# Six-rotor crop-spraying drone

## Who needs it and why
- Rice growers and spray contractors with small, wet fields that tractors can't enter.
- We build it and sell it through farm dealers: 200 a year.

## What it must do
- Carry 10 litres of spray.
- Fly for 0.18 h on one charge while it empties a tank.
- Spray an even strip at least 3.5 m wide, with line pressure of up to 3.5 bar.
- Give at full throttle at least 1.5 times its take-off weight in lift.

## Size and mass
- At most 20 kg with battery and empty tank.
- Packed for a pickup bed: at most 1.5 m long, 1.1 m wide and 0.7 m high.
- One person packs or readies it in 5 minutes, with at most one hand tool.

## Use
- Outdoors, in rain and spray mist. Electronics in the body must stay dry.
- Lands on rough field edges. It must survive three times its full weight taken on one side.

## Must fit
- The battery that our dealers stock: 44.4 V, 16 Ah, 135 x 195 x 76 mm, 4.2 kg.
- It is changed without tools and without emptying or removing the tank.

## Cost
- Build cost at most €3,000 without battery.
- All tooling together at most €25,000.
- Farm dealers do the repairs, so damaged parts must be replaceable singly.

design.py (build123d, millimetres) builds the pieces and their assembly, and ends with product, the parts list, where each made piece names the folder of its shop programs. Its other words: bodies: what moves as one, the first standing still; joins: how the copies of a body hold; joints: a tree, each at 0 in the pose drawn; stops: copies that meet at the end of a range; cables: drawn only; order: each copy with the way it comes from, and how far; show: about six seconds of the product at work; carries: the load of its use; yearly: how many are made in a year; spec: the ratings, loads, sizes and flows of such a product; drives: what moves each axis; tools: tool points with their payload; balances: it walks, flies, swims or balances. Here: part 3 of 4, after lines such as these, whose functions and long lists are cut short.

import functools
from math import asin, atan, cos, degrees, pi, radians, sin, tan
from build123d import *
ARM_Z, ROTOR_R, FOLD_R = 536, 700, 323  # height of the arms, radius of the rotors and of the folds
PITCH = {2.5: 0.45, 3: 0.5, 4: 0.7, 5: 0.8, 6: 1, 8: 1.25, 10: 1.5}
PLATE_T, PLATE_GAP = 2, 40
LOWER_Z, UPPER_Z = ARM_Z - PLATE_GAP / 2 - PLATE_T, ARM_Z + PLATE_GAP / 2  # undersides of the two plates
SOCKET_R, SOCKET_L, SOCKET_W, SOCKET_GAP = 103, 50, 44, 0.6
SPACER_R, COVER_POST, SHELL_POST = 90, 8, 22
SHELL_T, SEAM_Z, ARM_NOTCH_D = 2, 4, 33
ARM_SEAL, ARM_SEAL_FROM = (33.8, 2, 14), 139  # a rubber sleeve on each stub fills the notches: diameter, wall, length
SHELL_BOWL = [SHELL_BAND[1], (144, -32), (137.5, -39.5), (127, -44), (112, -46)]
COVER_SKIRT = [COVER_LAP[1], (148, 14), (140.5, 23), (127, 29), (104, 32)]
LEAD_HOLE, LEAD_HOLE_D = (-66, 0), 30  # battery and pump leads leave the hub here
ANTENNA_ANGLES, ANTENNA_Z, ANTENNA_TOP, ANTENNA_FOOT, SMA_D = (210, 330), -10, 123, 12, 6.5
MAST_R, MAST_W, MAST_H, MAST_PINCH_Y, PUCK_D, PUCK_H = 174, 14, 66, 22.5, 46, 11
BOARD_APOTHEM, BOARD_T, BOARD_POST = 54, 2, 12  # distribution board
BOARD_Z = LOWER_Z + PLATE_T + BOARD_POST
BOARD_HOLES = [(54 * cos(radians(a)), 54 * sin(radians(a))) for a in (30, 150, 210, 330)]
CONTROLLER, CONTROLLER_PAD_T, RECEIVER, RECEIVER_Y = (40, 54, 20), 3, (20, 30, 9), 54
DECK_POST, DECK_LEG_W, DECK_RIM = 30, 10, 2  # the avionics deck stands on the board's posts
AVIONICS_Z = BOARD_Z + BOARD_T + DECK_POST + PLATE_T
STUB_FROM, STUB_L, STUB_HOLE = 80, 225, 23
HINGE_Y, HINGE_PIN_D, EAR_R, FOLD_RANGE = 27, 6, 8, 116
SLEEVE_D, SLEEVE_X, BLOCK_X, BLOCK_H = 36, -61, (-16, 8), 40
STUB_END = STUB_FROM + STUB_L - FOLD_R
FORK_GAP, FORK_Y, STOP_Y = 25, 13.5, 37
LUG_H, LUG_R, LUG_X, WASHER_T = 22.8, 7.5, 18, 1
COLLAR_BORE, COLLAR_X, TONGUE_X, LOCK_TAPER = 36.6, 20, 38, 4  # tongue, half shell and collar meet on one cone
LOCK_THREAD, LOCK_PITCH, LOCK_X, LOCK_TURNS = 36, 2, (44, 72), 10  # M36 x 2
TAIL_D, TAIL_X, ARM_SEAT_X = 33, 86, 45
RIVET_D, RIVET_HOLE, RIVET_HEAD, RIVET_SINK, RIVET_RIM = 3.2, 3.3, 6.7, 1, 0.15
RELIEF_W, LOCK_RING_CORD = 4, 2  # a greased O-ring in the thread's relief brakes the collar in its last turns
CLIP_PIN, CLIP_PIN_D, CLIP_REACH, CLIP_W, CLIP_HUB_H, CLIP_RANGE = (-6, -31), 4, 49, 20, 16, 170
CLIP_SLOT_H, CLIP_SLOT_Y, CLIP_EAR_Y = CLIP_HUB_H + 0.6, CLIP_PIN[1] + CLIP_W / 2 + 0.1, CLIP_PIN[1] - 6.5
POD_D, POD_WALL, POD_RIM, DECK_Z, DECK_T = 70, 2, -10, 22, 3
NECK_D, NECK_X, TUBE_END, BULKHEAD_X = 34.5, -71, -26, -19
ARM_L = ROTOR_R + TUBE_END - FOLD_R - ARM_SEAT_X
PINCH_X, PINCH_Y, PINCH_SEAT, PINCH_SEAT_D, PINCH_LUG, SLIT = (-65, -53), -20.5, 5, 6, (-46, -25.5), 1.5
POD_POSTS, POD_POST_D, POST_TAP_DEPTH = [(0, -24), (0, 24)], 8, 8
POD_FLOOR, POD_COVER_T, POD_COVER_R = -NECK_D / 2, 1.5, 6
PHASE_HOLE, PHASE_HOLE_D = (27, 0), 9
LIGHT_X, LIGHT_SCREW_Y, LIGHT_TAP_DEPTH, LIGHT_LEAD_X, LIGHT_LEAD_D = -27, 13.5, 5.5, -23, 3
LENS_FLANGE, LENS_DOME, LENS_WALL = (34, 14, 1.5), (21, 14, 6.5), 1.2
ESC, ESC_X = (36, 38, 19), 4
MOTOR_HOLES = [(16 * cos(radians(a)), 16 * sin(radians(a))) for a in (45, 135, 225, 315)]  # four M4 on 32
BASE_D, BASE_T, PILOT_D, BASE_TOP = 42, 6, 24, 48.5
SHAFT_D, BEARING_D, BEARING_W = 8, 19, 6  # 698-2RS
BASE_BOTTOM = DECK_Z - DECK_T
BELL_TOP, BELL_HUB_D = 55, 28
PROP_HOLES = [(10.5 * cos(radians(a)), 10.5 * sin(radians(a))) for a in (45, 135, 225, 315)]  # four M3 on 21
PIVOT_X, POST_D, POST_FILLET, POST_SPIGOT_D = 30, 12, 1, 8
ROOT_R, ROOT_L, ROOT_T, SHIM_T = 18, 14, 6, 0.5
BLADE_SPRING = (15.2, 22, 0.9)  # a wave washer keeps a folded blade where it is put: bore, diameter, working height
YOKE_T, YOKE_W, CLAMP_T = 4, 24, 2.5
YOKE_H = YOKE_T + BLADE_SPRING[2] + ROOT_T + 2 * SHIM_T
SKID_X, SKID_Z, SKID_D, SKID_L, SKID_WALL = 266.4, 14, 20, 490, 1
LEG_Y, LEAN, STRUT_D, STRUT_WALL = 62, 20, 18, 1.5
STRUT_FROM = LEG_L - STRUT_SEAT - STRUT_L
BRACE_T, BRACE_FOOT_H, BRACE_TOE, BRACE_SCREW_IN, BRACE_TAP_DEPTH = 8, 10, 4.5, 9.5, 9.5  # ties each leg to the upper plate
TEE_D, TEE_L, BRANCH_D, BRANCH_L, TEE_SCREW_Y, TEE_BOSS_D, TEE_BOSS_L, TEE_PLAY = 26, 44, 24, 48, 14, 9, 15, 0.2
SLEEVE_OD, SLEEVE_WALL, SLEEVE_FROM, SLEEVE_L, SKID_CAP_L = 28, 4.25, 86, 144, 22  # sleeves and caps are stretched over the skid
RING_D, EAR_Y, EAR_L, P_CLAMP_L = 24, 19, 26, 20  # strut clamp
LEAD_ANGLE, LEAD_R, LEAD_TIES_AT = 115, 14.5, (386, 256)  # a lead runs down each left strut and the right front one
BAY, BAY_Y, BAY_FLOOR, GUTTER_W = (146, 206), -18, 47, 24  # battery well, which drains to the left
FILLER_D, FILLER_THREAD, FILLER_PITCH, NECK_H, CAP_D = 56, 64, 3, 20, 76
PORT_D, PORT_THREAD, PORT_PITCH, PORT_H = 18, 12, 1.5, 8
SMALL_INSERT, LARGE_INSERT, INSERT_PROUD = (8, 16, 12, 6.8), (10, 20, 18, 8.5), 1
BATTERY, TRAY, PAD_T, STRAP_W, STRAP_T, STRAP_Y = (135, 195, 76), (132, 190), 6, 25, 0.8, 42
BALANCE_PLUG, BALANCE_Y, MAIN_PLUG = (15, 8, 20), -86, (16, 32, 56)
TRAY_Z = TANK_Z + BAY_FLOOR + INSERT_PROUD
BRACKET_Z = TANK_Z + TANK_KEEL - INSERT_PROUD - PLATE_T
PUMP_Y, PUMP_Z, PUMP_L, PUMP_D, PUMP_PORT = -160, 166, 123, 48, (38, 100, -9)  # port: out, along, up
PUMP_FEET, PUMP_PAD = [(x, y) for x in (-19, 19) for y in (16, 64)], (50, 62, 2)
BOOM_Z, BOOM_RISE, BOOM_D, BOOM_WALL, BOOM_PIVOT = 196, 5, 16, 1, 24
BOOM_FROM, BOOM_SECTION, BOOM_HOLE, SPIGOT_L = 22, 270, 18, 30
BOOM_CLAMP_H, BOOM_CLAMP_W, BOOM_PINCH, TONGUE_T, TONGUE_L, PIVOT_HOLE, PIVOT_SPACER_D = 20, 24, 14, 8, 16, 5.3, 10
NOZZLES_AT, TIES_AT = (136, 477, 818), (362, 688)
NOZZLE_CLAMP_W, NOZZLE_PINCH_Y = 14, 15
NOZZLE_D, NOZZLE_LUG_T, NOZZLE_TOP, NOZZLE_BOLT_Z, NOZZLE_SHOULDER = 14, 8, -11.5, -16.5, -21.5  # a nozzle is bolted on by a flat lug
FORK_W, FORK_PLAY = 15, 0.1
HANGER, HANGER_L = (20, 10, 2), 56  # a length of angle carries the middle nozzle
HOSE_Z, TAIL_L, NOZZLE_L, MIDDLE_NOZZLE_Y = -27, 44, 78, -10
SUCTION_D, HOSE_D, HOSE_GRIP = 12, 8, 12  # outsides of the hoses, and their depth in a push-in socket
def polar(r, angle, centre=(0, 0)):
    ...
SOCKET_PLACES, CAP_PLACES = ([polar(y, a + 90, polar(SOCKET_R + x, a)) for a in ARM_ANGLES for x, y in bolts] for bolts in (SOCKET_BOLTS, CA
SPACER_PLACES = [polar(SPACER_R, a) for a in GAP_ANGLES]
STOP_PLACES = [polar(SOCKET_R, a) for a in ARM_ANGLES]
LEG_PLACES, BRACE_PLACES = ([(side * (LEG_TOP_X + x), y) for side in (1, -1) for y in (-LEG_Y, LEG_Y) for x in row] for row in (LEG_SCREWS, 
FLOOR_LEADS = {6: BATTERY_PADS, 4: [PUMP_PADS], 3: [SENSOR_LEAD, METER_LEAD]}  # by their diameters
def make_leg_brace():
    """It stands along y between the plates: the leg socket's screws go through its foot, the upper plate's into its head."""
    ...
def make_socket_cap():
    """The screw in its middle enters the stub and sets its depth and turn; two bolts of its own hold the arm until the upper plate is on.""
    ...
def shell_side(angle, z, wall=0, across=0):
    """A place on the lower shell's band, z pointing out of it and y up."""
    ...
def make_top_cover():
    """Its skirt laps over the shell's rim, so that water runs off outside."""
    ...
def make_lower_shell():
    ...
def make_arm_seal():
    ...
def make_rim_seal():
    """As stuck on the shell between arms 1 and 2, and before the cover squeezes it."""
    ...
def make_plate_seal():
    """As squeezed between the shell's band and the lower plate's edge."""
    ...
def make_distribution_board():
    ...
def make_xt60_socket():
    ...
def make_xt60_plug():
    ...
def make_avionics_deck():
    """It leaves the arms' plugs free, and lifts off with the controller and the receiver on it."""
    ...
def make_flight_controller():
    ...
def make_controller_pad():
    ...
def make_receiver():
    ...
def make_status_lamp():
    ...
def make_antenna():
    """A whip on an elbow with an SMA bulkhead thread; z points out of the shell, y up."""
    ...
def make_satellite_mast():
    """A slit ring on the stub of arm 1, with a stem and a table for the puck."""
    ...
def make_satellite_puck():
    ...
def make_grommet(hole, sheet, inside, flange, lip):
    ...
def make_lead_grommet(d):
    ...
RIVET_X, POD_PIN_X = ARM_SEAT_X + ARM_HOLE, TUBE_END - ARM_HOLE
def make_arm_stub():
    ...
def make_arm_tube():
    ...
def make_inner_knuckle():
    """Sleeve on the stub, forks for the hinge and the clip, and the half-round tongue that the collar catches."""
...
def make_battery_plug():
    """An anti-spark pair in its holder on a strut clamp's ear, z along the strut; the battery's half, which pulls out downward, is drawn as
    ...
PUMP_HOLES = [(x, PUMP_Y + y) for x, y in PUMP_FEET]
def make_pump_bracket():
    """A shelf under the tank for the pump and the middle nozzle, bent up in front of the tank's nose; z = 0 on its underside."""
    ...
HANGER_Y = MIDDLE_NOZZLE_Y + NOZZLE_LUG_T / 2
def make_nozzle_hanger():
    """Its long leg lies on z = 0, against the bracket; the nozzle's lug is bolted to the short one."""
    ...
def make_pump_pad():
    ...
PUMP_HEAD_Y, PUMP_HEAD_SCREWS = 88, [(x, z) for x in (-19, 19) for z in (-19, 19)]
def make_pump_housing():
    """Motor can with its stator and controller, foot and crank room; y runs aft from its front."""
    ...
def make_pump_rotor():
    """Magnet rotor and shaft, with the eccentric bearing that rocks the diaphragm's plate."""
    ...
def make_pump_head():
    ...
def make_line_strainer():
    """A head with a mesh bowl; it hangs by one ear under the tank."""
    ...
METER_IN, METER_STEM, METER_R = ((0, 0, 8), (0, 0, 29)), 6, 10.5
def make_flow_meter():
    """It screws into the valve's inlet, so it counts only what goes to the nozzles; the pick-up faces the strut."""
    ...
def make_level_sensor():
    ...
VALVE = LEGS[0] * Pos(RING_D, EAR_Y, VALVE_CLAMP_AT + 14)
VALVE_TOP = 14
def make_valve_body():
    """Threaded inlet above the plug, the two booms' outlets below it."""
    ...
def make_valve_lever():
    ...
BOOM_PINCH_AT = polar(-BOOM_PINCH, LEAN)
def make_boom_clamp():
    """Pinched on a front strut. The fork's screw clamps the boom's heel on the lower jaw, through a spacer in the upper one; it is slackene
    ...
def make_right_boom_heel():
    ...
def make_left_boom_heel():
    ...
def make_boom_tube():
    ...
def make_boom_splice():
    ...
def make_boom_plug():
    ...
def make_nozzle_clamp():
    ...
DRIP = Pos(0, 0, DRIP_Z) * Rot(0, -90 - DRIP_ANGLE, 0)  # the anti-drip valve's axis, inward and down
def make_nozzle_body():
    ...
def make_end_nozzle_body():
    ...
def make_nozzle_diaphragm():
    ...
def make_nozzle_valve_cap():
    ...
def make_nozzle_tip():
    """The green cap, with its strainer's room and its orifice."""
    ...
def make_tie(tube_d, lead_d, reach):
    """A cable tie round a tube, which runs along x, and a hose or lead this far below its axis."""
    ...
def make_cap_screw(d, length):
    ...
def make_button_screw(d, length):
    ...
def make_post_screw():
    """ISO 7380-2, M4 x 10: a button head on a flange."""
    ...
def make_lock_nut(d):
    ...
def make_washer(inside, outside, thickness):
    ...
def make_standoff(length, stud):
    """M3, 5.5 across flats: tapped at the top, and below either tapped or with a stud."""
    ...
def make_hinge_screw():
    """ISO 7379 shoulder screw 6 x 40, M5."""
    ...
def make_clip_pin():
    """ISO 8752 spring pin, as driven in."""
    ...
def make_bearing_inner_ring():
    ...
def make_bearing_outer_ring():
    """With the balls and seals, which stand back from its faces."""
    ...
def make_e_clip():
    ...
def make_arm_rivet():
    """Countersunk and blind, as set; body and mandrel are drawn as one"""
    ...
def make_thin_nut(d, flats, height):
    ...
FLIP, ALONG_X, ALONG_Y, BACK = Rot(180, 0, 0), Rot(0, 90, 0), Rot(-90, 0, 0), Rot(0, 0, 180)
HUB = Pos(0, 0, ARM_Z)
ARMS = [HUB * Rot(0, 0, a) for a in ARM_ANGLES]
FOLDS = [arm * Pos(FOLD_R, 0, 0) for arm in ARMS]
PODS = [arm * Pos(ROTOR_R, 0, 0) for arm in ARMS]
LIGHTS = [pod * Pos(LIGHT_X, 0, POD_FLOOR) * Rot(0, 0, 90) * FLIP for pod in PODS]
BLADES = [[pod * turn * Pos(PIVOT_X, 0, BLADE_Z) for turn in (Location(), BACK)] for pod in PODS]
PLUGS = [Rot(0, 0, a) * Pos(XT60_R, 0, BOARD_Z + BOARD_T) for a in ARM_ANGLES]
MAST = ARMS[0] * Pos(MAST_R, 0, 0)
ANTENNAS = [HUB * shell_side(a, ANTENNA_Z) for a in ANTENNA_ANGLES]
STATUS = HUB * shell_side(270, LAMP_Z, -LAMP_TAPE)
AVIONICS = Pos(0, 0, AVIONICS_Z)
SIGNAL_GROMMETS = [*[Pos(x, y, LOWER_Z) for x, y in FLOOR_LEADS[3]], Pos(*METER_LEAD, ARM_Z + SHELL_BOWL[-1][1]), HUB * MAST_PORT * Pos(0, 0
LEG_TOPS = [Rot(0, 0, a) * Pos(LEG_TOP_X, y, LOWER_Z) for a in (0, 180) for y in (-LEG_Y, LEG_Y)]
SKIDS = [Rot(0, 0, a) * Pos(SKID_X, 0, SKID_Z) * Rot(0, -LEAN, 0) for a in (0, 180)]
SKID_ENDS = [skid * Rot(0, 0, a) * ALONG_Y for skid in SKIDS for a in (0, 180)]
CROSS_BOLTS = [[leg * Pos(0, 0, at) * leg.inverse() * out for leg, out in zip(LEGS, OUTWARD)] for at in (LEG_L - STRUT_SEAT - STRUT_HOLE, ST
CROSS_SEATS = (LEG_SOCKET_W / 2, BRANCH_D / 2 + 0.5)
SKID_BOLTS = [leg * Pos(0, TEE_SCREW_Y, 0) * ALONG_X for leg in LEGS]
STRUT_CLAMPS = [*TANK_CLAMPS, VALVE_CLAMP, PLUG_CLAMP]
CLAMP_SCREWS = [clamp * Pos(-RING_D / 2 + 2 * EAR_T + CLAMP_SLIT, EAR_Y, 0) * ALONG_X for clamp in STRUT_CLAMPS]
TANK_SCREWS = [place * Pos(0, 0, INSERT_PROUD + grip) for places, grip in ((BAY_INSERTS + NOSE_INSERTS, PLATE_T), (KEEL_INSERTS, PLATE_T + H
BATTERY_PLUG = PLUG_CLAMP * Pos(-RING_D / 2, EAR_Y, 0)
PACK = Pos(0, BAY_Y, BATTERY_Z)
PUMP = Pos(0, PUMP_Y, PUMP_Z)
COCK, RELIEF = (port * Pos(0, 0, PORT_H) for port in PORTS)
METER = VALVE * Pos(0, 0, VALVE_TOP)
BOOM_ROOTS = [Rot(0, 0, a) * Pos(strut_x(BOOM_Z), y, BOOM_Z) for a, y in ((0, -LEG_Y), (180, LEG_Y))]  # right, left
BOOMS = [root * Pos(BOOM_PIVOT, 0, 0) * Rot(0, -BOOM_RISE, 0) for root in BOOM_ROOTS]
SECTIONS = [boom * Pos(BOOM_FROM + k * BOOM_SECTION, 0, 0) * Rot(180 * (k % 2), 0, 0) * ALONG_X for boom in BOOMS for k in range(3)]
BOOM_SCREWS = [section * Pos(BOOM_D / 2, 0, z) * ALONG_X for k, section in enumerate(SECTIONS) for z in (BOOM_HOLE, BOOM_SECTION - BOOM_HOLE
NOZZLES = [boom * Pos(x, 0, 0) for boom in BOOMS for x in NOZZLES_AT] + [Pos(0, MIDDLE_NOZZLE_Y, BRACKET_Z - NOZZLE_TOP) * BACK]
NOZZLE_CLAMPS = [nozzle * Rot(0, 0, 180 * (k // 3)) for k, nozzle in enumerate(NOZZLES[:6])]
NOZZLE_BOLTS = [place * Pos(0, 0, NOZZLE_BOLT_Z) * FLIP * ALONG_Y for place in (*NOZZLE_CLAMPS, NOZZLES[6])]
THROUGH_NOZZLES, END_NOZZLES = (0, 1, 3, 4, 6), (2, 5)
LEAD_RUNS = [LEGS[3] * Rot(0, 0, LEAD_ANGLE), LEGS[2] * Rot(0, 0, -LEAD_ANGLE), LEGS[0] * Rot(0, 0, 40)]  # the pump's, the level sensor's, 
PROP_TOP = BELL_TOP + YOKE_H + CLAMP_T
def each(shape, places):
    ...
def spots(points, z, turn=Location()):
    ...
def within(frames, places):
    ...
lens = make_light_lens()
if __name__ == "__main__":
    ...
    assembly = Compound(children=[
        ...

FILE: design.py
        *each(make_socket_cap(), within(ARMS, [Pos(SOCKET_R, 0, 0) * FLIP])),  # Socket cap
        *each(make_cap_screw(3, 30), spots(SOCKET_PLACES, UPPER_Z + PLATE_T)),  # Socket bolt, thread lock
        *each(make_cap_screw(3, 8), spots(SOCKET_PLACES, LOWER_Z, FLIP)),  # Saddle screw, thread lock
        *each(make_cap_screw(3, 30), spots(CAP_PLACES, UPPER_Z)),  # Cap bolt, thread lock
        *each(make_cap_screw(3, 8), spots(STOP_PLACES, UPPER_Z)),  # Stop screw, thread lock
        *each(make_standoff(PLATE_GAP, 0), spots(SPACER_PLACES, LOWER_Z + PLATE_T)),  # Hub spacer
        *each(make_standoff(COVER_POST, 6), spots(SPACER_PLACES, UPPER_Z + PLATE_T)),  # Cover post
        *each(make_standoff(SHELL_POST, 6), spots(SPACER_PLACES, LOWER_Z, FLIP)),  # Shell post
        HUB * make_top_cover(),  # Top cover-1
        HUB * make_lower_shell(),  # Lower shell-1
        *each(make_button_screw(3, 6), spots(SPACER_PLACES, ARM_Z + SHELL_BOWL[-1][1], FLIP)),  # Shell screw
        *each(make_washer(3.1, 7, WASHER_T), spots(SPACER_PLACES, ARM_Z + COVER_SKIRT[-1][1])),  # Cover washer
        *each(make_button_screw(3, 8), spots(SPACER_PLACES, ARM_Z + COVER_SKIRT[-1][1] + WASHER_T)),  # Cover screw
        *each(make_rim_seal(), ARMS),  # Rim seal
        HUB * make_plate_seal(),  # Plate seal-1
        *each(make_arm_seal(), within(ARMS, [Pos(ARM_SEAL_FROM, 0, 0) * ALONG_X])),  # Arm seal
        *each(make_lead_grommet(6), spots(FLOOR_LEADS[6], LOWER_Z)),  # Battery lead grommet
        *each(make_lead_grommet(4), spots(FLOOR_LEADS[4], LOWER_Z)),  # Pump lead grommet
        *each(make_lead_grommet(3), SIGNAL_GROMMETS),  # Signal grommet
        Pos(*LEAD_HOLE, ARM_Z + SHELL_BOWL[-1][1]) * make_grommet(LEAD_HOLE_D, SHELL_T, 26, 36, 1.5),  # Lead grommet-1
        Pos(0, 0, BOARD_Z) * make_distribution_board(),  # Distribution board-1
        *each(make_standoff(BOARD_POST, 0), spots(BOARD_HOLES, LOWER_Z + PLATE_T)),  # Board post
        *each(make_button_screw(3, 6), spots(BOARD_HOLES, LOWER_Z, FLIP) + spots(BOARD_HOLES, AVIONICS_Z)),  # Board screw, thread lock
        *each(make_standoff(DECK_POST, 6), spots(BOARD_HOLES, BOARD_Z + BOARD_T)),  # Deck post
        AVIONICS * Pos(0, 0, -PLATE_T) * make_avionics_deck(),  # Avionics deck-1
        *each(make_xt60_socket(), PLUGS),  # Arm power socket
        *each(make_xt60_plug(), PLUGS),  # Arm power plug
        AVIONICS * make_controller_pad(),  # Controller pad-1
        AVIONICS * Pos(0, 0, CONTROLLER_PAD_T) * make_flight_controller(),  # Flight controller-1
        AVIONICS * Pos(0, RECEIVER_Y, 0) * make_receiver(),  # Radio receiver-1
        STATUS * make_status_lamp(),  # Status lamp-1
        *each(make_antenna(), ANTENNAS),  # Antenna
        *each(make_thin_nut(6.35, 8, 2), [HUB * shell_side(a, ANTENNA_Z, SHELL_T) * FLIP for a in ANTENNA_ANGLES]),  # Antenna nut
        MAST * make_satellite_mast(),  # Satellite mast-1
        MAST * Pos(0, 0, MAST_H) * make_satellite_puck(),  # Satellite puck-1
        *each(make_cap_screw(3, 16), [MAST * Pos(0, MAST_PINCH_Y, 5)] + within(NOZZLE_CLAMPS, [Pos(0, NOZZLE_PINCH_Y, 5)])),  # Ring screw
        *each(make_lock_nut(3), [MAST * Pos(0, MAST_PINCH_Y, -5) * FLIP] + within(NOZZLE_CLAMPS, [Pos(0, NOZZLE_PINCH_Y, -5) * FLIP])),  # Ring nut
        *each(make_arm_stub(), within(ARMS, [Pos(STUB_FROM, 0, 0) * ALONG_X])),  # Arm stub
        *each(make_inner_knuckle(), FOLDS),  # Inner knuckle
        *each(make_button_screw(3, 5), within(FOLDS, [turn * Pos(STUB_END - STUB_HOLE, 0, SLEEVE_D / 2) for turn in (Location(), FLIP)])),  # Knuckle screw
        *each(make_outer_knuckle(), FOLDS),  # Outer knuckle
        *each(make_inner_liner(), within(FOLDS, [Pos(BLOCK_X[1], 0, 0) * BACK * ALONG_X])),  # Inner liner
        *each(make_outer_liner(), within(FOLDS, [Pos(BLOCK_X[1] + 1, 0, 0) * ALONG_X])),  # Outer liner
        *each(make_arm_rivet(), within(FOLDS, [turn * Pos(RIVET_X, 0, TAIL_D / 2 - RIVET_RIM) for turn in (Location(), FLIP)])),  # Arm rivet
        *each(make_hinge_screw(), within(FOLDS, [Pos(0, HINGE_Y, BLOCK_H / 2)])),  # Hinge screw
        *each(make_lock_nut(5), within(FOLDS, [Pos(0, HINGE_Y, -BLOCK_H / 2) * FLIP])),  # Hinge nut
        *each(make_washer(6.4, 12, WASHER_T), within(FOLDS, [Pos(0, HINGE_Y, z) for z in (-FORK_GAP / 2, FORK_GAP / 2 - WASHER_T)])),  # Hinge washer
        *each(make_lock_collar(), within(FOLDS, [Pos(COLLAR_X, 0, 0) * ALONG_X])),  # Lock collar
        *each(make_lock_ring(), within(FOLDS, [Pos(LOCK_X[0] - RELIEF_W / 2, 0, 0) * ALONG_X])),  # Collar O-ring
        *each(make_arm_clip(), within(FOLDS, [Pos(*CLIP_PIN, (CLIP_HUB_H - CLIP_SLOT_H) / 2)])),  # Arm clip
        *each(make_washer(4.3, 9, 0.5), within(FOLDS, [Pos(*CLIP_PIN, CLIP_SLOT_H / 2 - 0.55)])),  # Clip wave washer
        *each(make_clip_pin(), within(FOLDS, [Pos(*CLIP_PIN, -BLOCK_H / 2)])),  # Clip pin
        *each(make_arm_tube(), within(FOLDS, [Pos(ARM_SEAT_X, 0, 0) * ALONG_X])),  # Arm tube
        *each(make_motor_mount(), PODS),  # Motor mount
        *each(make_cap_screw(3, 12), within(PODS, [Pos(x, PINCH_Y, PINCH_SEAT) for x in PINCH_X])),  # Mount pinch screw, thread lock
        *each(make_button_screw(3, 5), within(PODS, [turn * Pos(POD_PIN_X, 0, NECK_D / 2) for turn in (Location(), FLIP)])),  # Mount pin screw, thread lock
        *each(make_grommet(PHASE_HOLE_D, DECK_T, 6.6, 11.5, 1), within(PODS, [Pos(*PHASE_HOLE, BASE_BOTTOM)])),  # Phase grommet
        *each(make_pod_cover(), within(PODS, [Pos(0, 0, POD_FLOOR)])),  # Pod cover
        *each(make_button_screw(3, 8), within(PODS, spots(POD_POSTS, POD_FLOOR, FLIP))),  # Pod screw
        *each(make_speed_controller(), within(PODS, [Pos(ESC_X, 0, POD_FLOOR + POD_COVER_T)])),  # Speed controller
        *each(make_light_board(), LIGHTS),  # Light board
        *each(lens, LIGHTS[:4]),  # Green lens
        *each(lens, LIGHTS[4:]),  # Red lens

        *each(make_button_screw(2.5, 6), within(LIGHTS, [Pos(x, 0, LENS_FLANGE[2]) for x in (-LIGHT_SCREW_Y, LIGHT_SCREW_Y)])),  # Lens screw
        *each(make_motor_base(), PODS),  # Motor base
        *each(make_cap_screw(4, 8), within(PODS, spots(MOTOR_HOLES, BASE_BOTTOM, FLIP))),  # Motor screw, thread lock
        *each(make_stator(), PODS),  # Motor stator
        *each(make_windings(), PODS),  # Motor windings
        *each(make_bearing_outer_ring(), within(PODS, [Pos(0, 0, z) for z in (BASE_BOTTOM, BASE_TOP - BEARING_W)])),  # Bearing outer ring
        *each(make_bearing_inner_ring(), within(PODS, [Pos(0, 0, z) for z in (BASE_BOTTOM, BASE_TOP - BEARING_W)])),  # Bearing inner ring
        *each(make_magnet_ring(), PODS),  # Rotor magnet ring
        *each(make_motor_bell(), PODS),  # Motor bell
        *each(make_motor_shaft(), PODS),  # Motor shaft
        *each(make_e_clip(), within(PODS, [Pos(0, 0, GROOVE_Z[0])])),  # Shaft clip
        *each(make_propeller_hub(), within(PODS, [Pos(0, 0, BELL_TOP)])),  # Propeller hub
        *each(make_propeller_clamp_plate(), within(PODS, [Pos(0, 0, BELL_TOP + YOKE_H)])),  # Hub clamp plate
        *each(make_cap_screw(3, 20), within(PODS, spots(PROP_HOLES, PROP_TOP))),  # Hub screw, thread lock
        *each(make_post_screw(), within(PODS, spots(PIVOTS, PROP_TOP))),  # Post screw, thread lock
        *each(make_washer(*BLADE_SPRING), within(PODS, spots(PIVOTS, BELL_TOP + YOKE_T))),  # Blade wave washer
        *each(make_washer(POST_D + 0.2, YOKE_W, SHIM_T), within(sum(BLADES, []), [Pos(0, 0, z) for z in (-ROOT_T / 2 - SHIM_T, ROOT_T / 2)])),  # Pivot shim
        *each(make_anticlockwise_blade(), sum(BLADES[0::2], [])),  # Propeller blade CCW
        *each(make_clockwise_blade(), sum(BLADES[1::2], [])),  # Propeller blade CW
        *each(make_leg_socket(), LEG_TOPS),  # Leg socket
        *each(make_leg_brace(), within(LEG_TOPS, [Pos(0, BRACE_T / 2, PLATE_T) * FLIP * ALONG_Y])),  # Leg brace
        *each(make_cap_screw(4, 20), spots(LEG_PLACES, LOWER_Z + PLATE_T + BRACE_FOOT_H)),  # Leg socket screw, thread lock
        *each(make_cap_screw(4, 10), spots(BRACE_PLACES, UPPER_Z + PLATE_T)),  # Brace screw, thread lock
        *each(make_leg_strut(), within(LEGS, [Pos(0, 0, STRUT_FROM)])),  # Leg strut
        *each(make_cap_screw(4, 35), [place * Pos(0, 0, z) for places, z in zip(CROSS_BOLTS, CROSS_SEATS) for place in places]),  # Strut bolt
        *each(make_lock_nut(4), [place * FLIP * Pos(0, 0, z) for places, z in zip(CROSS_BOLTS, CROSS_SEATS) for place in places]),  # Strut nut
        *each(make_tie(STRUT_D, 4, LEAD_R), within(LEAD_RUNS, [Pos(0, 0, z) * Rot(0, -90, 0) for z in LEAD_TIES_AT])[:5]),  # Lead tie
        *each(make_skid_tee(), LEGS),  # Skid tee
        *each(make_cap_screw(3, 35), within(SKID_BOLTS, [Pos(0, 0, TEE_BOSS_L)])),  # Tee bolt
        *each(make_lock_nut(3), within(SKID_BOLTS, [FLIP * Pos(0, 0, TEE_BOSS_L)])),  # Tee nut
        *each(make_skid(), within(SKIDS, [ALONG_Y * Pos(0, 0, -SKID_L / 2)])),  # Skid
        *each(make_skid_sleeve(), within(SKID_ENDS, [Pos(0, 0, SLEEVE_FROM)])),  # Skid sleeve
        *each(make_skid_cap(), within(SKID_ENDS, [Pos(0, 0, SLEEVE_FROM + SLEEVE_L)])),  # Skid cap
        *each(make_strut_clamp(), STRUT_CLAMPS),  # Strut clamp
        *each(make_button_screw(5, 25), CLAMP_SCREWS[:4]),  # Long tank screw
        *each(make_button_screw(5, 20), CLAMP_SCREWS[4:]),  # Fitting screw
        *each(make_button_screw(5, 12), TANK_SCREWS),  # Short tank screw
        TANK * make_tank(),  # Tank-1
        *each(make_tank_insert(*LARGE_INSERT), TANK_INSERTS[LARGE_INSERT]),  # Hanging insert
        *each(make_tank_insert(*SMALL_INSERT), TANK_INSERTS[SMALL_INSERT]),  # Tank insert
        FILLER * make_filler_neck(),  # Filler neck-1
        FILLER * make_filler_cap(),  # Filler cap-1
        FILLER * Pos(0, 0, CAP_ROOF - GASKET_T) * make_cap_gasket(),  # Cap gasket-1
        FILLER * Pos(0, 0, CAP_ROOF) * make_vent_valve(),  # Vent valve-1
        *each(make_port_boss(), PORTS),  # Port boss
        COCK * make_cock_body(),  # Cock body-1
        COCK * Pos(0, 0, COCK_Z) * make_cock_lever(),  # Cock lever-1
        RELIEF * make_relief_valve(),  # Relief valve-1
        STRAINER * make_line_strainer(),  # Line strainer-1
        METER * make_flow_meter(),  # Flow meter-1
        SENSOR * make_level_sensor(),  # Level sensor-1
        Pos(0, BAY_Y, TRAY_Z) * make_battery_plate(),  # Battery plate-1
        Pos(0, BAY_Y, TRAY_Z + PLATE_T) * make_battery_pad(),  # Battery pad-1
        PACK * make_battery(),  # Battery-1
        PACK * Pos(0, BALANCE_Y, BATTERY[2]) * make_balance_plug(),  # Balance plug-1
        *each(make_battery_strap(), [PACK * Pos(0, y, 0) for y in (-STRAP_Y, STRAP_Y)]),  # Battery strap
        BATTERY_PLUG * make_battery_plug(),  # Battery plug-1
        Pos(0, 0, BRACKET_Z) * make_pump_bracket(),  # Pump bracket-1
        Pos(0, HANGER_Y, BRACKET_Z) * BACK * FLIP * make_nozzle_hanger(),  # Nozzle hanger-1
        Pos(0, PUMP_Y, BRACKET_Z - PUMP_PAD[2]) * make_pump_pad(),  # Pump pad-1
        PUMP * make_pump_housing(),  # Pump housing-1
        PUMP * make_pump_rotor(),  # Pump rotor-1
        PUMP * make_pump_head(),  # Pump head-1
        *each(make_cap_screw(3, 35), [PUMP * Pos(x, PUMP_L - 8, z) * ALONG_Y for x, z in PUMP_HEAD_SCREWS]),  # Pump head screw
        *each(make_button_screw(4, 10), spots(PUMP_HOLES, BRACKET_Z + PLATE_T)),  # Pump screw
        VALVE * make_valve_body(),  # Valve body-1
        VALVE * make_valve_lever(),  # Valve lever-1
        *each(make_boom_clamp(), BOOM_ROOTS),  # Boom clamp
        *each(make_cap_screw(4, 20), within(BOOM_ROOTS, [Pos(xz(BOOM_PINCH_AT, -BOOM_CLAMP_W / 2)) * FLIP * ALONG_Y])),  # Boom pinch screw
        *each(make_cap_screw(5, 20), within(BOOM_ROOTS, [Pos(BOOM_PIVOT, 0, BOOM_CLAMP_H / 2)])),  # Boom pivot screw
        *each(make_washer(PIVOT_HOLE, PIVOT_SPACER_D, (BOOM_CLAMP_H - TONGUE_T) / 2), within(BOOM_ROOTS, [Pos(BOOM_PIVOT, 0, TONGUE_T / 2)])),  # Pivot spacer
        BOOMS[0] * make_right_boom_heel(),  # Right boom heel-1
        BOOMS[1] * make_left_boom_heel(),  # Left boom heel-1
        *each(make_boom_tube(), SECTIONS),  # Boom tube
        *each(make_boom_splice(), within(BOOMS, [Pos(BOOM_FROM + k * BOOM_SECTION, 0, 0) * ALONG_X for k in (1, 2)])),  # Boom splice
        *each(make_button_screw(3, 5), BOOM_SCREWS),  # Boom screw
        *each(make_boom_plug(), within(BOOMS, [Pos(BOOM_FROM + 3 * BOOM_SECTION, 0, 0) * ALONG_X])),  # Boom plug
        *each(make_nozzle_clamp(), NOZZLE_CLAMPS),  # Nozzle clamp
        *each(make_cap_screw(3, 20), within(NOZZLE_BOLTS[:6], [Pos(0, 0, FORK_W / 2)])),  # Nozzle bolt
        NOZZLE_BOLTS[6] * Pos(0, 0, NOZZLE_LUG_T / 2 + HANGER[2]) * make_cap_screw(3, 16),  # Hanger bolt-1
        *each(make_lock_nut(3), within(NOZZLE_BOLTS[:6], [FLIP * Pos(0, 0, FORK_W / 2)]) + [NOZZLE_BOLTS[6] * FLIP * Pos(0, 0, NOZZLE_LUG_T / 2)]),  # Nozzle nut
        *each(make_nozzle_body(), [NOZZLES[k] for k in THROUGH_NOZZLES]),  # Nozzle body
        *each(make_end_nozzle_body(), [NOZZLES[k] for k in END_NOZZLES]),  # End nozzle body
        *each(make_nozzle_diaphragm(), within(NOZZLES, [DRIP])),  # Nozzle diaphragm
        *each(make_nozzle_valve_cap(), within(NOZZLES, [DRIP])),  # Nozzle valve cap
        *each(make_nozzle_tip(), NOZZLES),  # Nozzle tip
        *each(make_tie(BOOM_D, HOSE_D, -HOSE_Z), within(BOOMS, [Pos(x, 0, 0) for x in TIES_AT])),  # Hose tie
    ])


# ================================================================ product
def at(place, *point):
    return [round(v, 2) for v in (place * Pos(*point)).position]


def way(place, *direction):
    return [round(v, 4) for v in (place * Pos(Vector(*direction).normalized())).position - place.position]


def named(piece, *numbers):
    return [f"{piece}-{n}" for n in numbers]


def first(piece, count):
    return named(piece, *range(1, count + 1))


def of(piece, k, count=1):
    """The copies that belong to arm, leg or boom k, which has count of them."""
    return named(piece, *range(k * count + 1, (k + 1) * count + 1))


def one(piece, k):
    return f"{piece}-{k + 1}"


def made(material, finish, folder=None, **more):
    return {"material": material, "finish": finish, **({"folder": folder} if folder else {}), **more}


def bought(name, material, finish, grams, *threads, **more):
    return {"bought": name, "material": material, "finish": finish, "grams": grams, **({"threads": list(threads)} if threads else {}), **more}


def thread(male, d, start, end, pitch=None):
    return {"male": male, "d": d, "pitch": pitch or PITCH[d], "from": list(start), "to": list(end)}


def standard(name):
    return {"bought": f"{name} stainless", "material": "stainless steel", "finish": "blackened steel"}


def standoff(length, stud, metal, grams):
    ends = [thread(False, 3, (0, 0, length), (0, 0, length - 6)), thread(bool(stud), 3, (0, 0, 0), (0, 0, -stud or 6))]
    name = f"threaded pillar M3 x {length} with a stud of {stud}" if stud else f"threaded pillar M3 x {length}, tapped at both ends"
    return bought(f"{name}, 5.5 across flats, {metal}", metal, metal, grams, *ends)


def tank_insert(size, grams):
    d, length, flange, _ = size
    return bought(f"screw-in threaded insert M5, outside M{d} x {length}, serrated flange {flange}, stainless", "stainless steel", "stainless steel", grams,
                  thread(False, 5, (0, 0, INSERT_PROUD), (0, 0, -length)), thread(True, d, (0, 0, 0), (0, 0, -length)))


def put(copies, place=Location(), direction=(0, 0, 1), travel=30):
    return {"put": [copies] if isinstance(copies, str) else copies, "from": way(place, *direction), "travel": travel}


def laid(copies):
    return {"put": [copies] if isinstance(copies, str) else copies}


def group(name, *steps):
    return {"group": name, "steps": list(steps)}


ALU, HARD_ALU, BLACK, DARK, YELLOW = "aluminium 6061-T6", "aluminium 7075-T6", "black anodised", "#202223 plastic", "#e2cf1f plastic"
NOZZLE = "spray nozzle with diaphragm anti-drip valve and mounting lug, push-in 8, tip size 01"
PUMP_UNIT = "brushless diaphragm pump motor unit 48 V 60 W with controller, 5 L/min, 3.5 bar, IP67"
VALVE_UNIT = "spray manifold with shut-off plug valve, inlet M12 x 1.5, two push-in 8"
COCK_UNIT = "three-way plug cock with L-port and drain spout, swivelling M12 x 1.5 with seal, push-in 12"
MOTOR_UNIT = "frameless brushless outrunner motor 6220, 170 KV, 48 V, 24 slots, 28 poles"
STEM_THREAD = thread(True, PORT_THREAD, (0, 0, 0), (0, 0, -PORT_STEM), PORT_PITCH)
PUMP_FOOT_Z = BRACKET_Z - PUMP_PAD[2] - PUMP_Z

# Screws without a lock nut have thread lock, or a nylon patch where they pass through ASA or PC or are often slackened; only some are named so
pieces = {
    "Lower plate": made(HARD_ALU, BLACK), "Upper plate": made(HARD_ALU, BLACK), "Socket saddle": made(ALU, BLACK), "Socket cap": made(ALU, BLACK), "Avionics deck": made(ALU, BLACK),
    "Top cover": made("ASA", "#5b332e plastic"), "Lower shell": made("ASA", DARK), "Distribution board": made("FR4", "green"),
    "Satellite mast": made("PA12", DARK), "Arm stub": made(ALU, BLACK), "Arm tube": made(ALU, BLACK), "Inner knuckle": made(ALU, BLACK),
    "Outer knuckle": made(ALU, BLACK, threads=[thread(True, LOCK_THREAD, (LOCK_X[0], 0, 0), (LOCK_X[1], 0, 0), LOCK_PITCH)]),
    "Lock collar": made(ALU, BLACK, threads=[thread(False, LOCK_THREAD, (0, 0, COLLAR_PLAIN), (0, 0, COLLAR_L), LOCK_PITCH)]),
    "Inner liner": made("acetal (POM)", DARK), "Outer liner": made("acetal (POM)", DARK), "Arm seal": made("rubber EPDM", "black rubber"),
    "Arm clip": made("PA6", DARK), "Motor mount": made(ALU, BLACK), "Pod cover": made(ALU, BLACK), "Light board": made("FR4", "white"),
    "Green lens": made("PC", "#46e04a plastic", "light_lens"), "Red lens": made("PC", "#ff5a1e plastic", "light_lens"),
    "Motor base": made(ALU, BLACK), "Motor bell": made(ALU, BLACK), "Motor shaft": made("stainless steel 303", "stainless steel"),
    "Propeller hub": made(HARD_ALU, BLACK), "Hub clamp plate": made(HARD_ALU, BLACK),
    "Propeller blade CCW": made("PA6-GF30", "#3a3d40 plastic"), "Propeller blade CW": made("PA6-GF30", "#3a3d40 plastic"),
    "Leg socket": made(ALU, BLACK), "Leg brace": made(ALU, BLACK), "Leg strut": made(HARD_ALU, BLACK), "Skid": made(ALU, BLACK), "Skid tee": made("PA6-GF30", DARK),
    "Skid sleeve": made("rubber EPDM", "#cfc84a plastic"), "Strut clamp": made(ALU, BLACK), "Tank": made("HDPE", YELLOW),
    "Filler neck": made("HDPE", YELLOW, threads=[thread(True, FILLER_THREAD, (0, 0, 9), (0, 0, NECK_H), FILLER_PITCH)]),
    "Filler cap": made("HDPE", DARK, threads=[thread(False, FILLER_THREAD, (0, 0, CAP_FROM), (0, 0, CAP_ROOF - CAP_RELIEF), FILLER_PITCH)]),
    "Cap gasket": made("rubber EPDM", "black rubber"), "Port boss": made("HDPE", YELLOW), "Battery plate": made(ALU, BLACK),
    "Battery pad": made("foam", DARK), "Controller pad": made("foam", DARK), "Pump bracket": made("aluminium 5052-H32", BLACK), "Pump pad": made("rubber EPDM", "black rubber"),
    "Boom clamp": made(ALU, BLACK), "Right boom heel": made(ALU, BLACK), "Left boom heel": made(ALU, BLACK), "Boom tube": made(ALU, BLACK),
    "Boom splice": made(ALU, BLACK), "Nozzle clamp": made("PA6-GF30", DARK), "Nozzle hanger": made(ALU, BLACK),
    "Socket bolt, thread lock": standard("ISO4762 M3x30"), "Saddle screw, thread lock": standard("ISO4762 M3x8"), "Stop screw, thread lock": standard("ISO4762 M3x8"), "Ring screw": standard("ISO4762 M3x16"),
    "Mount pinch screw, thread lock": standard("ISO4762 M3x12"), "Motor screw, thread lock": standard("ISO4762 M4x8"), "Hub screw, thread lock": standard("ISO4762 M3x20"),
    "Leg socket screw, thread lock": standard("ISO4762 M4x20"), "Brace screw, thread lock": standard("ISO4762 M4x10"), "Strut bolt": standard("ISO4762 M4x35"), "Tee bolt": standard("ISO4762 M3x35"),
    "Pump head screw": standard("ISO4762 M3x35"), "Cap bolt, thread lock": standard("ISO4762 M3x30"), "Nozzle bolt": standard("ISO4762 M3x20"), "Hanger bolt": standard("ISO4762 M3x16"),
    "Boom pinch screw": standard("ISO4762 M4x20"), "Boom pivot screw": standard("ISO4762 M5x20"),
    "Shell screw": standard("ISO7380 M3x6"), "Board screw, thread lock": standard("ISO7380 M3x6"), "Knuckle screw": standard("ISO7380 M3x5"), "Boom screw": standard("ISO7380 M3x5"),
    "Pod screw": standard("ISO7380 M3x8"), "Lens screw": standard("ISO7380 M2.5x6"), "Pump screw": standard("ISO7380 M4x10"), "Cover screw": standard("ISO7380 M3x8"),
    "Mount pin screw, thread lock": standard("ISO7380 M3x5"),
    "Long tank screw": standard("ISO7380 M5x25"), "Fitting screw": standard("ISO7380 M5x20"), "Short tank screw": standard("ISO7380 M5x12"),
    **{nut: standard("ISO10511 M3") for nut in ("Ring nut", "Nozzle nut", "Tee nut")}, "Strut nut": standard("ISO10511 M4"), "Hinge nut": standard("ISO7040 M5"),
    "Post screw, thread lock": bought("flanged button head screw M4 x 10, ISO 7380-2, stainless", "stainless steel", "blackened steel", 1.5, thread(True, 4, (0, 0, 0), (0, 0, -10))),
    "Arm rivet": bought("blind rivet 3.2 x 6, countersunk, aluminium, grip 1.5 to 3.5", "aluminium AlMg3.5", BLACK, 0.35, set=True),
    "Blade wave washer": bought("wave spring 15.2 x 22, strip 0.25, free height 1.6, 35 N at 0.9, stainless", "stainless spring steel 301", "stainless steel", 0.4),
    "Clip wave washer": bought("wave spring 4.3 x 9, strip 0.15, free height 1.2, 15 N at 0.55, stainless", "stainless spring steel 301", "stainless steel", 0.1),
    "Clip pin": bought("slotted spring pin ISO 8752 4 x 40, stainless", "stainless spring steel 301", "stainless steel", 2.4),
    "Shaft clip": {"bought": "DIN6799 6 stainless"},
    "Collar O-ring": {"bought": "ORING 33x2", "material": "rubber EPDM"},
    "Bearing outer ring": {"bought": "BEARING 698"}, "Bearing inner ring": {"bought": "BEARING 698"},
    "Hinge screw": bought("shoulder screw 6 x 40, M5, ISO 7379, stainless", "stainless steel", "stainless steel", 12.6, thread(True, 5, (0, 0, -BLOCK_H), (0, 0, -BLOCK_H - 9.5))),
    "Hinge washer": bought("plastic washer 6.4 x 12 x 1, nylon", "nylon", "white plastic", 0.1),
    "Pivot shim": bought("ptfe washer 12.2 x 24 x 0.5", "PTFE", "white plastic", 0.4),
    "Cover washer": bought("sealing washer 3.1 x 7 x 1, EPDM bonded to stainless", "stainless steel", "blackened steel", 0.2),
    "Pivot spacer": bought("aluminium spacer 5.3 x 10 x 6", "aluminium", BLACK, 0.9),
    "Hub spacer": standoff(PLATE_GAP, 0, "aluminium", 2.2), "Board post": standoff(BOARD_POST, 0, "aluminium", 0.7),
    "Cover post": standoff(COVER_POST, 6, "aluminium", 0.6), "Shell post": standoff(SHELL_POST, 6, "aluminium", 1.6), "Deck post": standoff(DECK_POST, 6, "aluminium", 2.1),
    "Hanging insert": tank_insert(LARGE_INSERT, 9.6), "Tank insert": tank_insert(SMALL_INSERT, 3.9),
    "Rim seal": bought("self-adhesive sponge tape 5 x 3, closed-cell EPDM, cut to length", "foam", "black rubber", 0.3),
    "Plate seal": bought("self-adhesive sponge tape 5 x 2, closed-cell EPDM, cut to length", "foam", "black rubber", 1.5),
    "Battery lead grommet": bought("rubber grommet for a 10 hole in 2 sheet", "rubber EPDM", "black rubber", 0.7),
    "Pump lead grommet": bought("rubber grommet for a 6 hole in 2 sheet", "rubber EPDM", "black rubber", 0.2),
    "Signal grommet": bought("rubber grommet for a 5 hole in 2 sheet", "rubber EPDM", "black rubber", 0.2),
    "Lead grommet": bought("rubber grommet for a 30 hole in 2 sheet", "rubber EPDM", "black rubber", 2),
    "Phase grommet": bought("rubber grommet for a 9 hole in 3 sheet", "silicone rubber", "black rubber", 0.3),
    "Vent valve": bought("umbrella check valve 13 for a 3 hole in 4 sheet, opens at 5 mbar", "rubber FKM", "black rubber", 0.3),
    "Skid cap": bought("rubber end cap over tube dia. 20", "rubber EPDM", "black rubber", 9),
    "Boom plug": bought("tube end plug or cap, plug for tube dia. 16 x 1-2", "polyethylene", "black plastic", 1, flexible=True),
    **{tie: bought("cable tie 4.8 x 200, nylon, 220 N", "nylon", "black plastic", 0.8, flexible=True) for tie in ("Hose tie", "Lead tie")},
    "Battery strap": bought("hook-and-loop webbing strap 25 x 500", "fabric", "black plastic", 12, flexible=True),
    "Arm power socket": bought("XT60PW-F board socket 60 A", "nylon", "yellow plastic", 4), "Arm power plug": bought("XT60 cable plug 60 A", "nylon", "yellow plastic", 4),
    "Battery plug": bought("anti-spark battery connector pair with 10 mm contacts, 180 A lasting, 300 A peak, in its holder", "nylon", "black plastic", 75, thread(False, 5, (0, 0, 0), (-9, 0, 0))),
    "Battery": bought("lithium polymer battery 12S 44.4 V 16 Ah with protection board and thermistor", "lithium polymer cells", "#2a2e30 plastic", 4195), "Balance plug": bought("plug-in cell voltage monitor", "nylon", "#eeeccc plastic", 5),
    "Flight controller": bought("flight controller 5 V 2 W with IMU, barometer and spray outputs", "ABS", "#8d9499 plastic", 56),
    "Radio receiver": bought("radio receiver 2.4 GHz 5 V 0.5 W, two antenna leads", "ABS", "black plastic", 12),
    "Satellite puck": bought("GNSS and compass module 5 V 0.5 W", "ASA", "black plastic", 32),
    "Status lamp": bought("LED status lamp module 5 V 0.5 W, self-adhesive", "PC", "#b9b545 plastic", 8),
    "Antenna": bought("whip antenna 2.4 GHz with SMA bulkhead elbow", "TPE", "black plastic", 14, thread(True, 6.35, (0, 0, 0), (0, 0, -8), 0.706)),
    "Antenna nut": bought("SMA bulkhead nut 1/4-36", "brass", "brass", 0.5, thread(False, 6.35, (0, 0, 0), (0, 0, 2), 0.706)),
    "Speed controller": bought("potted FOC speed controller 12S 60 A, sensorless, with 5 V light output", "epoxy", "black plastic", 55),
    "Motor stator": bought(MOTOR_UNIT, "laminated silicon steel", "steel", 180), "Motor windings": bought(MOTOR_UNIT, "copper, varnished", "copper", 84),
    "Rotor magnet ring": bought(MOTOR_UNIT, "steel ring with neodymium magnets", "black paint", 126),
    "Pump housing": bought(PUMP_UNIT, "aluminium", BLACK, 215, *[thread(False, 4, (x, y, PUMP_FOOT_Z), (x, y, PUMP_FOOT_Z - 8)) for x, y in PUMP_FEET],
                           *[thread(False, 3, (x, PUMP_HEAD_Y, z), (x, PUMP_HEAD_Y - 12, z)) for x, z in PUMP_HEAD_SCREWS]),
    "Pump rotor": bought(PUMP_UNIT, "steel", "steel", 70), "Pump head": bought(PUMP_UNIT, "nylon", "black plastic", 105),
    "Valve body": bought(VALVE_UNIT, "PP", "black plastic", 24, thread(False, 5, (-RING_D / 2, 0, -14), (-4, 0, -14)),
                         thread(False, PORT_THREAD, (0, 0, VALVE_TOP), (0, 0, VALVE_TOP - METER_STEM - 0.5), PORT_PITCH)),
    "Valve lever": bought(VALVE_UNIT, "acetal", "#43202a plastic", 5),
    "Cock body": bought(COCK_UNIT, "PP", "black plastic", 11, STEM_THREAD), "Cock lever": bought(COCK_UNIT, "acetal", "black plastic", 5),
    "Relief valve": bought("pressure relief valve 3.5 bar, 6 L/min, return through a swivelling M12 x 1.5 with seal, two push-in 8", "acetal", "black plastic", 26, STEM_THREAD),
    "Line strainer": bought("line strainer 50 mesh, push-in 12", "PP", "#4b5238 plastic", 25),
    "Flow meter": bought("turbine flow meter 0.3 to 6 L/min, 5 V, push-in 8 and swivelling M12 x 1.5 with seal", "acetal", "black plastic", 18,
                         thread(True, PORT_THREAD, (0, 0, 0), (0, 0, -METER_STEM), PORT_PITCH)),
    "Level sensor": bought("capacitive liquid level sensor 5 V", "ABS", "black plastic", 10),
    "Nozzle body": bought(NOZZLE, "acetal", "black plastic", 18), "End nozzle body": bought(NOZZLE, "acetal", "black plastic", 17),
    "Nozzle diaphragm": bought(NOZZLE, "rubber FKM", "black rubber", 1), "Nozzle valve cap": bought(NOZZLE, "acetal", "black plastic", 6),
    "Nozzle tip": bought(NOZZLE, "acetal", "#1f6b45 plastic", 6),
}
for name, piece in pieces.items():
    if "bought" not in piece:
        piece.setdefault("folder", name.lower().replace(" ", "_"))

SIDES, UNLOCKED, Z_AXIS = ("right", "left"), 360 * LOCK_TURNS, [0, 0, 1]
bodies, joints, stops, drives, joins, cables, order = {"frame": []}, [], [], [], [], [], []


def hinge(name, on, moves, place, axis=Z_AXIS, **more):
    joints.append({"name": name, "type": "hinge", "on": on, "moves": moves, "at": at(place, 0, 0, 0), "axis": axis, **more})


def stop(joint, values, *between):
    stops.extend({"joint": joint, "at": value, "between": list(between)} for value in values)


def cable(d, finish, *points):
    """points: (body, place, point, direction), or (point, direction) on the frame."""
    full = [point if len(point) == 4 else ("frame", Location(), *point) for point in points]
    cables.append({"d": d, "finish": finish, "through": [[body, at(place, *point), way(place, *direction)] for body, place, point, direction in full]})


def blades_of(k):
    return of("Propeller blade CW" if k % 2 else "Propeller blade CCW", k // 2, 2)


def lens_of(k):
    return one("Green lens", k) if k < 4 else one("Red lens", k - 4)


def nozzle_of(k):
    body = one("End nozzle body", END_NOZZLES.index(k)) if k in END_NOZZLES else one("Nozzle body", THROUGH_NOZZLES.index(k))
    return [body, one("Nozzle diaphragm", k), one("Nozzle valve cap", k), one("Nozzle tip", k)]


def stowed(n):
    """Blades swung together and turned back over their arm."""
    return {f"blade {n}a": 90, f"blade {n}b": -90, f"rotor {n}": 90 if n % 2 else -90}


# ---------------------------------------------------------------- arms: bodies, joints and joins
for k, (fold, pod) in enumerate(zip(FOLDS, PODS)):
    n, following = k + 1, (k + 1) % 6 + 1
    inner, outer, collar, clip, mount, base, bell, shaft, hub = (one(piece, k) for piece in (
        "Inner knuckle", "Outer knuckle", "Lock collar", "Arm clip", "Motor mount", "Motor base", "Motor bell", "Motor shaft", "Propeller hub"))
    bodies[f"arm {n}"] = [outer, mount, base, lens_of(k), *[one(piece, k) for piece in ("Arm tube", "Pod cover", "Speed controller", "Light board", "Motor stator", "Motor windings")],
                          one("Collar O-ring", k), one("Phase grommet", k), one("Outer liner", k), *of("Motor screw, thread lock", k, 4),
                          *[copy for piece in ("Mount pinch screw, thread lock", "Mount pin screw, thread lock", "Arm rivet", "Pod screw", "Lens screw", "Bearing outer ring") for copy in of(piece, k, 2)]]
    bodies[f"collar {n}"], bodies[f"clip {n}"] = [collar], [clip]
    bodies[f"rotor {n}"] = [bell, shaft, hub, *[one(piece, k) for piece in ("Rotor magnet ring", "Shaft clip", "Hub clamp plate")],
                            *of("Bearing inner ring", k, 2), *of("Hub screw, thread lock", k, 4), *of("Post screw, thread lock", k, 2), *of("Pivot shim", k, 4), *of("Blade wave washer", k, 2)]
    hinge(f"fold {n}", "frame", f"arm {n}", fold * Pos(0, HINGE_Y, 0), range=[0, FOLD_RANGE], holds_by=[collar, inner],
          after={f"lock {n}": UNLOCKED, f"lock {following}": UNLOCKED, **stowed(following), f"fold {following}": 90})
    stop(f"fold {n}", (0, FOLD_RANGE), outer, inner)
    # ten turns free the tongue, and the hand stops there; four more would let the collar off its thread, to slide on the tube
    joints.append({"name": f"lock {n}", "type": "screw", "on": f"arm {n}", "moves": f"collar {n}", "at": at(fold, 0, 0, 0), "axis": way(fold, 1, 0, 0),
                   "pitch": LOCK_PITCH, "range": [0, UNLOCKED], "holds_by": [one("Collar O-ring", k), collar]})
    stop(f"lock {n}", (0,), collar, inner)
    hinge(f"clip {n}", "frame", f"clip {n}", fold * Pos(*CLIP_PIN, 0), range=[0, CLIP_RANGE], holds_by=[one("Clip wave washer", k), clip])
    hinge(f"rotor {n}", f"arm {n}", f"rotor {n}", pod * Pos(0, 0, BASE_TOP), [0, 0, -1 if k % 2 else 1])
    drives.append({"joint": f"rotor {n}", "by": [one("Motor stator", k), one("Rotor magnet ring", k)], "rated": 1.73, "peak": 3.3, "speed": 36000})
    for letter, copy, place, shim in zip("ab", blades_of(k), BLADES[k], of("Pivot shim", k, 4)[0::2]):
        bodies[f"blade {n}{letter}"] = [copy]
        hinge(f"blade {n}{letter}", f"rotor {n}", f"blade {n}{letter}", place, range=[-90, 90], holds_by=[shim, copy])
        stop(f"blade {n}{letter}", (-90, 90), copy, hub)
    joins += [[one("Arm stub", k), inner, "glue"], [one("Arm tube", k), outer, "glue"], [one("Arm tube", k), mount, "clamp"], [one("Clip pin", k), inner, "press"],
              [one("Motor stator", k), base, "glue"], [one("Rotor magnet ring", k), bell, "glue"], [shaft, bell, "press"], [one("Shaft clip", k), shaft, "snap"],
              *[[ring, base, how] for ring, how in zip(of("Bearing outer ring", k, 2), ("press", "glue"))], *[[ring, shaft, "press"] for ring in of("Bearing inner ring", k, 2)],
              [one("Speed controller", k), one("Pod cover", k), "glue"], [one("Light board", k), mount, "glue"], [one("Phase grommet", k), mount, "snap"],
              [one("Inner liner", k), inner, "press"], [one("Outer liner", k), outer, "press"], *[[rivet, outer, "stake"] for rivet in of("Arm rivet", k, 2)],
              [one("Arm seal", k), one("Arm stub", k), "press"], [one("Rim seal", k), "Lower shell-1", "glue"],
              [one("Arm power socket", k), "Distribution board-1", "solder"], [one("Arm power plug", k), one("Arm power socket", k), "press"]]

# ---------------------------------------------------------------- booms, pump, valve and filler
for k, side in enumerate(SIDES):
    heel, clamp = f"{side.capitalize()} boom heel-1", one("Boom clamp", k)
    bodies[f"{side} boom"] = [heel, one("Boom plug", k), *of("Boom tube", k, 3), *of("Boom splice", k, 2), *of("Boom screw", k, 5), *of("Nozzle clamp", k, 3), *of("Hose tie", k, 2),
                              *[copy for j in range(3 * k, 3 * k + 3) for copy in (*nozzle_of(j), one("Nozzle bolt", j), one("Nozzle nut", j), one("Ring screw", j + 1), one("Ring nut", j + 1))]]
    hinge(f"{side} boom", "frame", f"{side} boom", BOOMS[k], [0, 0, 1 if k else -1], range=[0, 90], holds_by=[one("Pivot spacer", k), heel])
    stop(f"{side} boom", (0, 90), heel, clamp)
    joins += [[clamp, one("Leg strut", 3 * k), "clamp"], [one("Boom plug", k), of("Boom tube", k, 3)[2], "press"],
              *[[ring, section, "clamp"] for ring, section in zip(of("Nozzle clamp", k, 3), of("Boom tube", k, 3))],
              *[[tie, section, "tie"] for tie, section in zip(of("Hose tie", k, 2), of("Boom tube", k, 3)[1:])],
              *[[tie, one("Leg strut", 3 - k), "tie"] for tie in of("Lead tie", k, 2)],
              *[[copy, one("Skid", k), "press"] for copy in of("Skid sleeve", k, 2) + of("Skid cap", k, 2)]]
bodies.update({"pump rotor": ["Pump rotor-1"], "valve lever": ["Valve lever-1"], "cock lever": ["Cock lever-1"], "filler cap": ["Filler cap-1", "Cap gasket-1", "Vent valve-1"]})
hinge("pump", "frame", "pump rotor", PUMP * Pos(0, 38, 0), [0, 1, 0])
drives.append({"joint": "pump", "by": ["Pump housing-1", "Pump rotor-1"], "rated": 0.15, "peak": 0.3, "speed": 18000})
hinge("valve", "frame", "valve lever", VALVE, [0, -1, 0], range=[0, 90], holds_by=["Valve body-1", "Valve lever-1"])
hinge("cock", "frame", "cock lever", COCK * Pos(0, 0, COCK_Z), [0, 1, 0], range=[-90, 90], holds_by=["Cock body-1", "Cock lever-1"])  # shut, spraying, draining
joints.append({"name": "filler", "type": "screw", "on": "frame", "moves": "filler cap", "at": at(FILLER, 0, 0, 0), "axis": way(FILLER, 0, 0, 1), "pitch": FILLER_PITCH, "range": [0, 1800], "comes_out": True})
FLOOR_GROMMETS = [*first("Battery lead grommet", 2), "Pump lead grommet-1", *first("Signal grommet", 2)]

joins += [*[[clamp, one("Leg strut", k), "clamp"] for clamp, k in zip(first("Strut clamp", 6), (0, 1, 2, 3, 0, 3))],
          *[[one("Leg socket", k), one("Leg strut", k), "clamp"] for k in range(4)], ["Lead tie-5", "Leg strut-1", "tie"],
          *[[grommet, "Lower plate-1", "snap"] for grommet in FLOOR_GROMMETS], *[[grommet, "Lower shell-1", "snap"] for grommet in named("Signal grommet", 3, 4)],
          *[[copy, "Tank-1", "weld"] for copy in ("Filler neck-1", *first("Port boss", 2))],
          *[[strap, "Battery-1", "tie"] for strap in first("Battery strap", 2)], *[[strap, "Battery plate-1", "tie"] for strap in first("Battery strap", 2)],
          ["Cap gasket-1", "Filler cap-1", "press"], ["Balance plug-1", "Battery-1", "press"], ["Battery pad-1", "Battery plate-1", "glue"],
          ["Vent valve-1", "Filler cap-1", "snap"], ["Controller pad-1", "Avionics deck-1", "glue"], ["Flight controller-1", "Controller pad-1", "glue"], ["Radio receiver-1", "Avionics deck-1", "glue"],
          ["Status lamp-1", "Lower shell-1", "glue"], ["Plate seal-1", "Lower shell-1", "glue"], ["Lead grommet-1", "Lower shell-1", "snap"], ["Satellite puck-1", "Satellite mast-1", "glue"], ["Satellite mast-1", "Arm stub-1", "clamp"]]

# ---------------------------------------------------------------- order of assembly
X, NX, Y, NY, Z, NZ = (1, 0, 0), (-1, 0, 0), (0, 1, 0), (0, -1, 0), (0, 0, 1), (0, 0, -1)
WORLD = Location()
order += [laid("Lower plate-1"), put(FLOOR_GROMMETS, travel=10), put(first("Leg socket", 4), WORLD, NZ), put(first("Leg brace", 4)), put(first("Leg socket screw, thread lock", 8), travel=55),
          put(first("Hub spacer", 6)), put(first("Shell post", 6), WORLD, NZ), put(first("Board post", 4)), put(first("Board screw, thread lock", 4), WORLD, NZ),
          group("board", laid("Distribution board-1"), put(first("Arm power socket", 6))), put("@board", travel=40), put(first("Deck post", 4)),
          put(first("Socket saddle", 6), travel=45), put(first("Saddle screw, thread lock", 24), WORLD, NZ)]
for k, (fold, pod) in enumerate(zip(FOLDS, PODS)):
    n, rings = k + 1, list(zip(of("Bearing outer ring", k, 2), of("Bearing inner ring", k, 2)))
    knuckle_screws, rivets, pin_screws = ([put(copy, WORLD, side) for copy, side in zip(of(piece, k, 2), (Z, NZ))] for piece in ("Knuckle screw", "Arm rivet", "Mount pin screw, thread lock"))
    mast = [put("Satellite mast-1", fold, NX, 100), put("Ring screw-1"), put("Ring nut-1", WORLD, NZ), put("Satellite puck-1")] if k == 0 else []
    # the upper bearing is pressed on the shaft, whose head lies on the anvil; the shaft then enters the lower one, whose inner ring stands on a sleeve: no force passes the balls
    order += [
        group(f"rotor {n}", laid(one("Motor bell", k)), put(one("Motor shaft", k), travel=40), put(list(rings[1]), WORLD, NZ, 40), put(one("Rotor magnet ring", k), WORLD, NZ)),
        group(f"motor {n}", laid(one("Motor base", k)), put(list(rings[0]), WORLD, NZ), put([one("Motor stator", k), one("Motor windings", k)]), put(f"@rotor {n}", travel=40),
              put(one("Shaft clip", k), pod, NX, 15)),
        group(f"pod cover {n}", laid(one("Pod cover", k)), put(one("Speed controller", k))),
        group(f"pod {n}", laid(one("Motor mount", k)), put(one("Phase grommet", k), travel=10), put(f"@motor {n}"), put(of("Motor screw, thread lock", k, 4), WORLD, NZ, 45),
              put(f"@pod cover {n}", WORLD, NZ), put(of("Pod screw", k, 2), WORLD, NZ),
              put(one("Light board", k), WORLD, NZ), put(lens_of(k), WORLD, NZ), put(of("Lens screw", k, 2), WORLD, NZ)),
        group(f"outer arm {n}", laid(one("Outer knuckle", k)), put(one("Outer liner", k), fold, X, 80), put(one("Arm tube", k), fold, X, 50), *rivets,
              put(one("Collar O-ring", k), fold, X, ARM_L + 10), put(one("Lock collar", k), fold, X, ARM_L + 30)),
        group(f"arm {n}", laid(one("Inner knuckle", k)), put(one("Inner liner", k), fold, NX, 75), put(one("Arm stub", k), fold, NX, 50), *knuckle_screws,
              put(one("Arm clip", k), fold, NY), put(one("Clip wave washer", k), fold, NY), put(one("Clip pin", k), travel=45),
              put(f"@outer arm {n}", fold, X, 50), put(of("Hinge washer", k, 2), fold, Y), put(one("Hinge screw", k), travel=55), put(one("Hinge nut", k), WORLD, NZ),
              put(f"@pod {n}", fold, X, 50), *pin_screws, put(of("Mount pinch screw, thread lock", k, 2)), *mast, put(one("Arm seal", k), fold, NX, 80)),
        put(f"@arm {n}", travel=45), put(one("Socket cap", k)), put(one("Stop screw, thread lock", k)), put(of("Cap bolt, thread lock", k, 2), travel=35), put(one("Arm power plug", k), fold, X, 9)]
order += [put("Upper plate-1"), put(first("Socket bolt, thread lock", 24), travel=35), put(first("Brace screw, thread lock", 8)), put(first("Cover post", 6)),
          group("avionics", laid("Avionics deck-1"), put("Controller pad-1"), put("Flight controller-1"), put("Radio receiver-1")),
          put("@avionics"), put(named("Board screw, thread lock", 5, 6, 7, 8)),
          group("shell", laid("Lower shell-1"), put("Plate seal-1"), put("Lead grommet-1", WORLD, NZ, 10), put("Status lamp-1", STATUS),
                put("Signal grommet-3", travel=10), put("Signal grommet-4", SIGNAL_GROMMETS[3], travel=10), *[put(one("Rim seal", k), arm, (*polar(1, 30), 0), 10) for k, arm in enumerate(ARMS)]),
          put("@shell", WORLD, NZ, 200), put(first("Shell screw", 6), WORLD, NZ),
          # the antennas' nuts are reached over the shell's rim, before the cover goes on
          *[step for k, place in enumerate(ANTENNAS) for step in (put(one("Antenna", k), place), put(one("Antenna nut", k), place, NZ, 8))], put("Top cover-1", travel=70), put(first("Cover washer", 6)), put(first("Cover screw", 6))]
for k, leg in enumerate(LEGS):
    order += [put(one("Leg strut", k), leg, NZ, 45), put(one("Strut bolt", k), CROSS_BOLTS[0][k], Z, 40), put(one("Strut nut", k), CROSS_BOLTS[0][k], NZ, 15)]
order += [put("Strut clamp-6", LEGS[3], NZ, 427), *[put(one("Strut clamp", k), leg, NZ, 327) for k, leg in enumerate(LEGS)], put("Strut clamp-5", LEGS[0], NZ, 237),
          put("Battery plug-1", BATTERY_PLUG, NX), put("Fitting screw-2", CLAMP_SCREWS[5]),
          group("valve", laid(["Valve body-1", "Valve lever-1"]), put("Flow meter-1", VALVE)), put("@valve", VALVE, X), put("Fitting screw-1", CLAMP_SCREWS[4]), {**laid("Lead tie-5"), "in_place": "tied"}]
for k, side in enumerate(SIDES):
    tees = (2 * k, 2 * k + 1)
    order += [put(one("Boom clamp", k), LEGS[3 * k], NZ, 207), put(one("Boom pinch screw", k), BOOM_ROOTS[k], NY),
              group(f"{side} skid", laid(one("Skid", k)), put(one("Skid tee", tees[0]), SKIDS[k], NY, 210), put(one("Skid tee", tees[1]), SKIDS[k], Y, 210),
                    put([one("Tee bolt", j) for j in tees], SKIDS[k], X, 40), put([one("Tee nut", j) for j in tees], SKIDS[k], NX),
                    *[put(one(piece, j), SKID_ENDS[j], Z, travel) for piece, travel in (("Skid sleeve", 165), ("Skid cap", 20)) for j in tees]),
              put(f"@{side} skid", SKIDS[k], NZ, 45),
              *[step for j in tees for step in (put(one("Strut bolt", j + 4), CROSS_BOLTS[1][j], Z, 40), put(one("Strut nut", j + 4), CROSS_BOLTS[1][j], NZ, 15))],
              {**laid(of("Lead tie", k, 2)), "in_place": "tied"}]
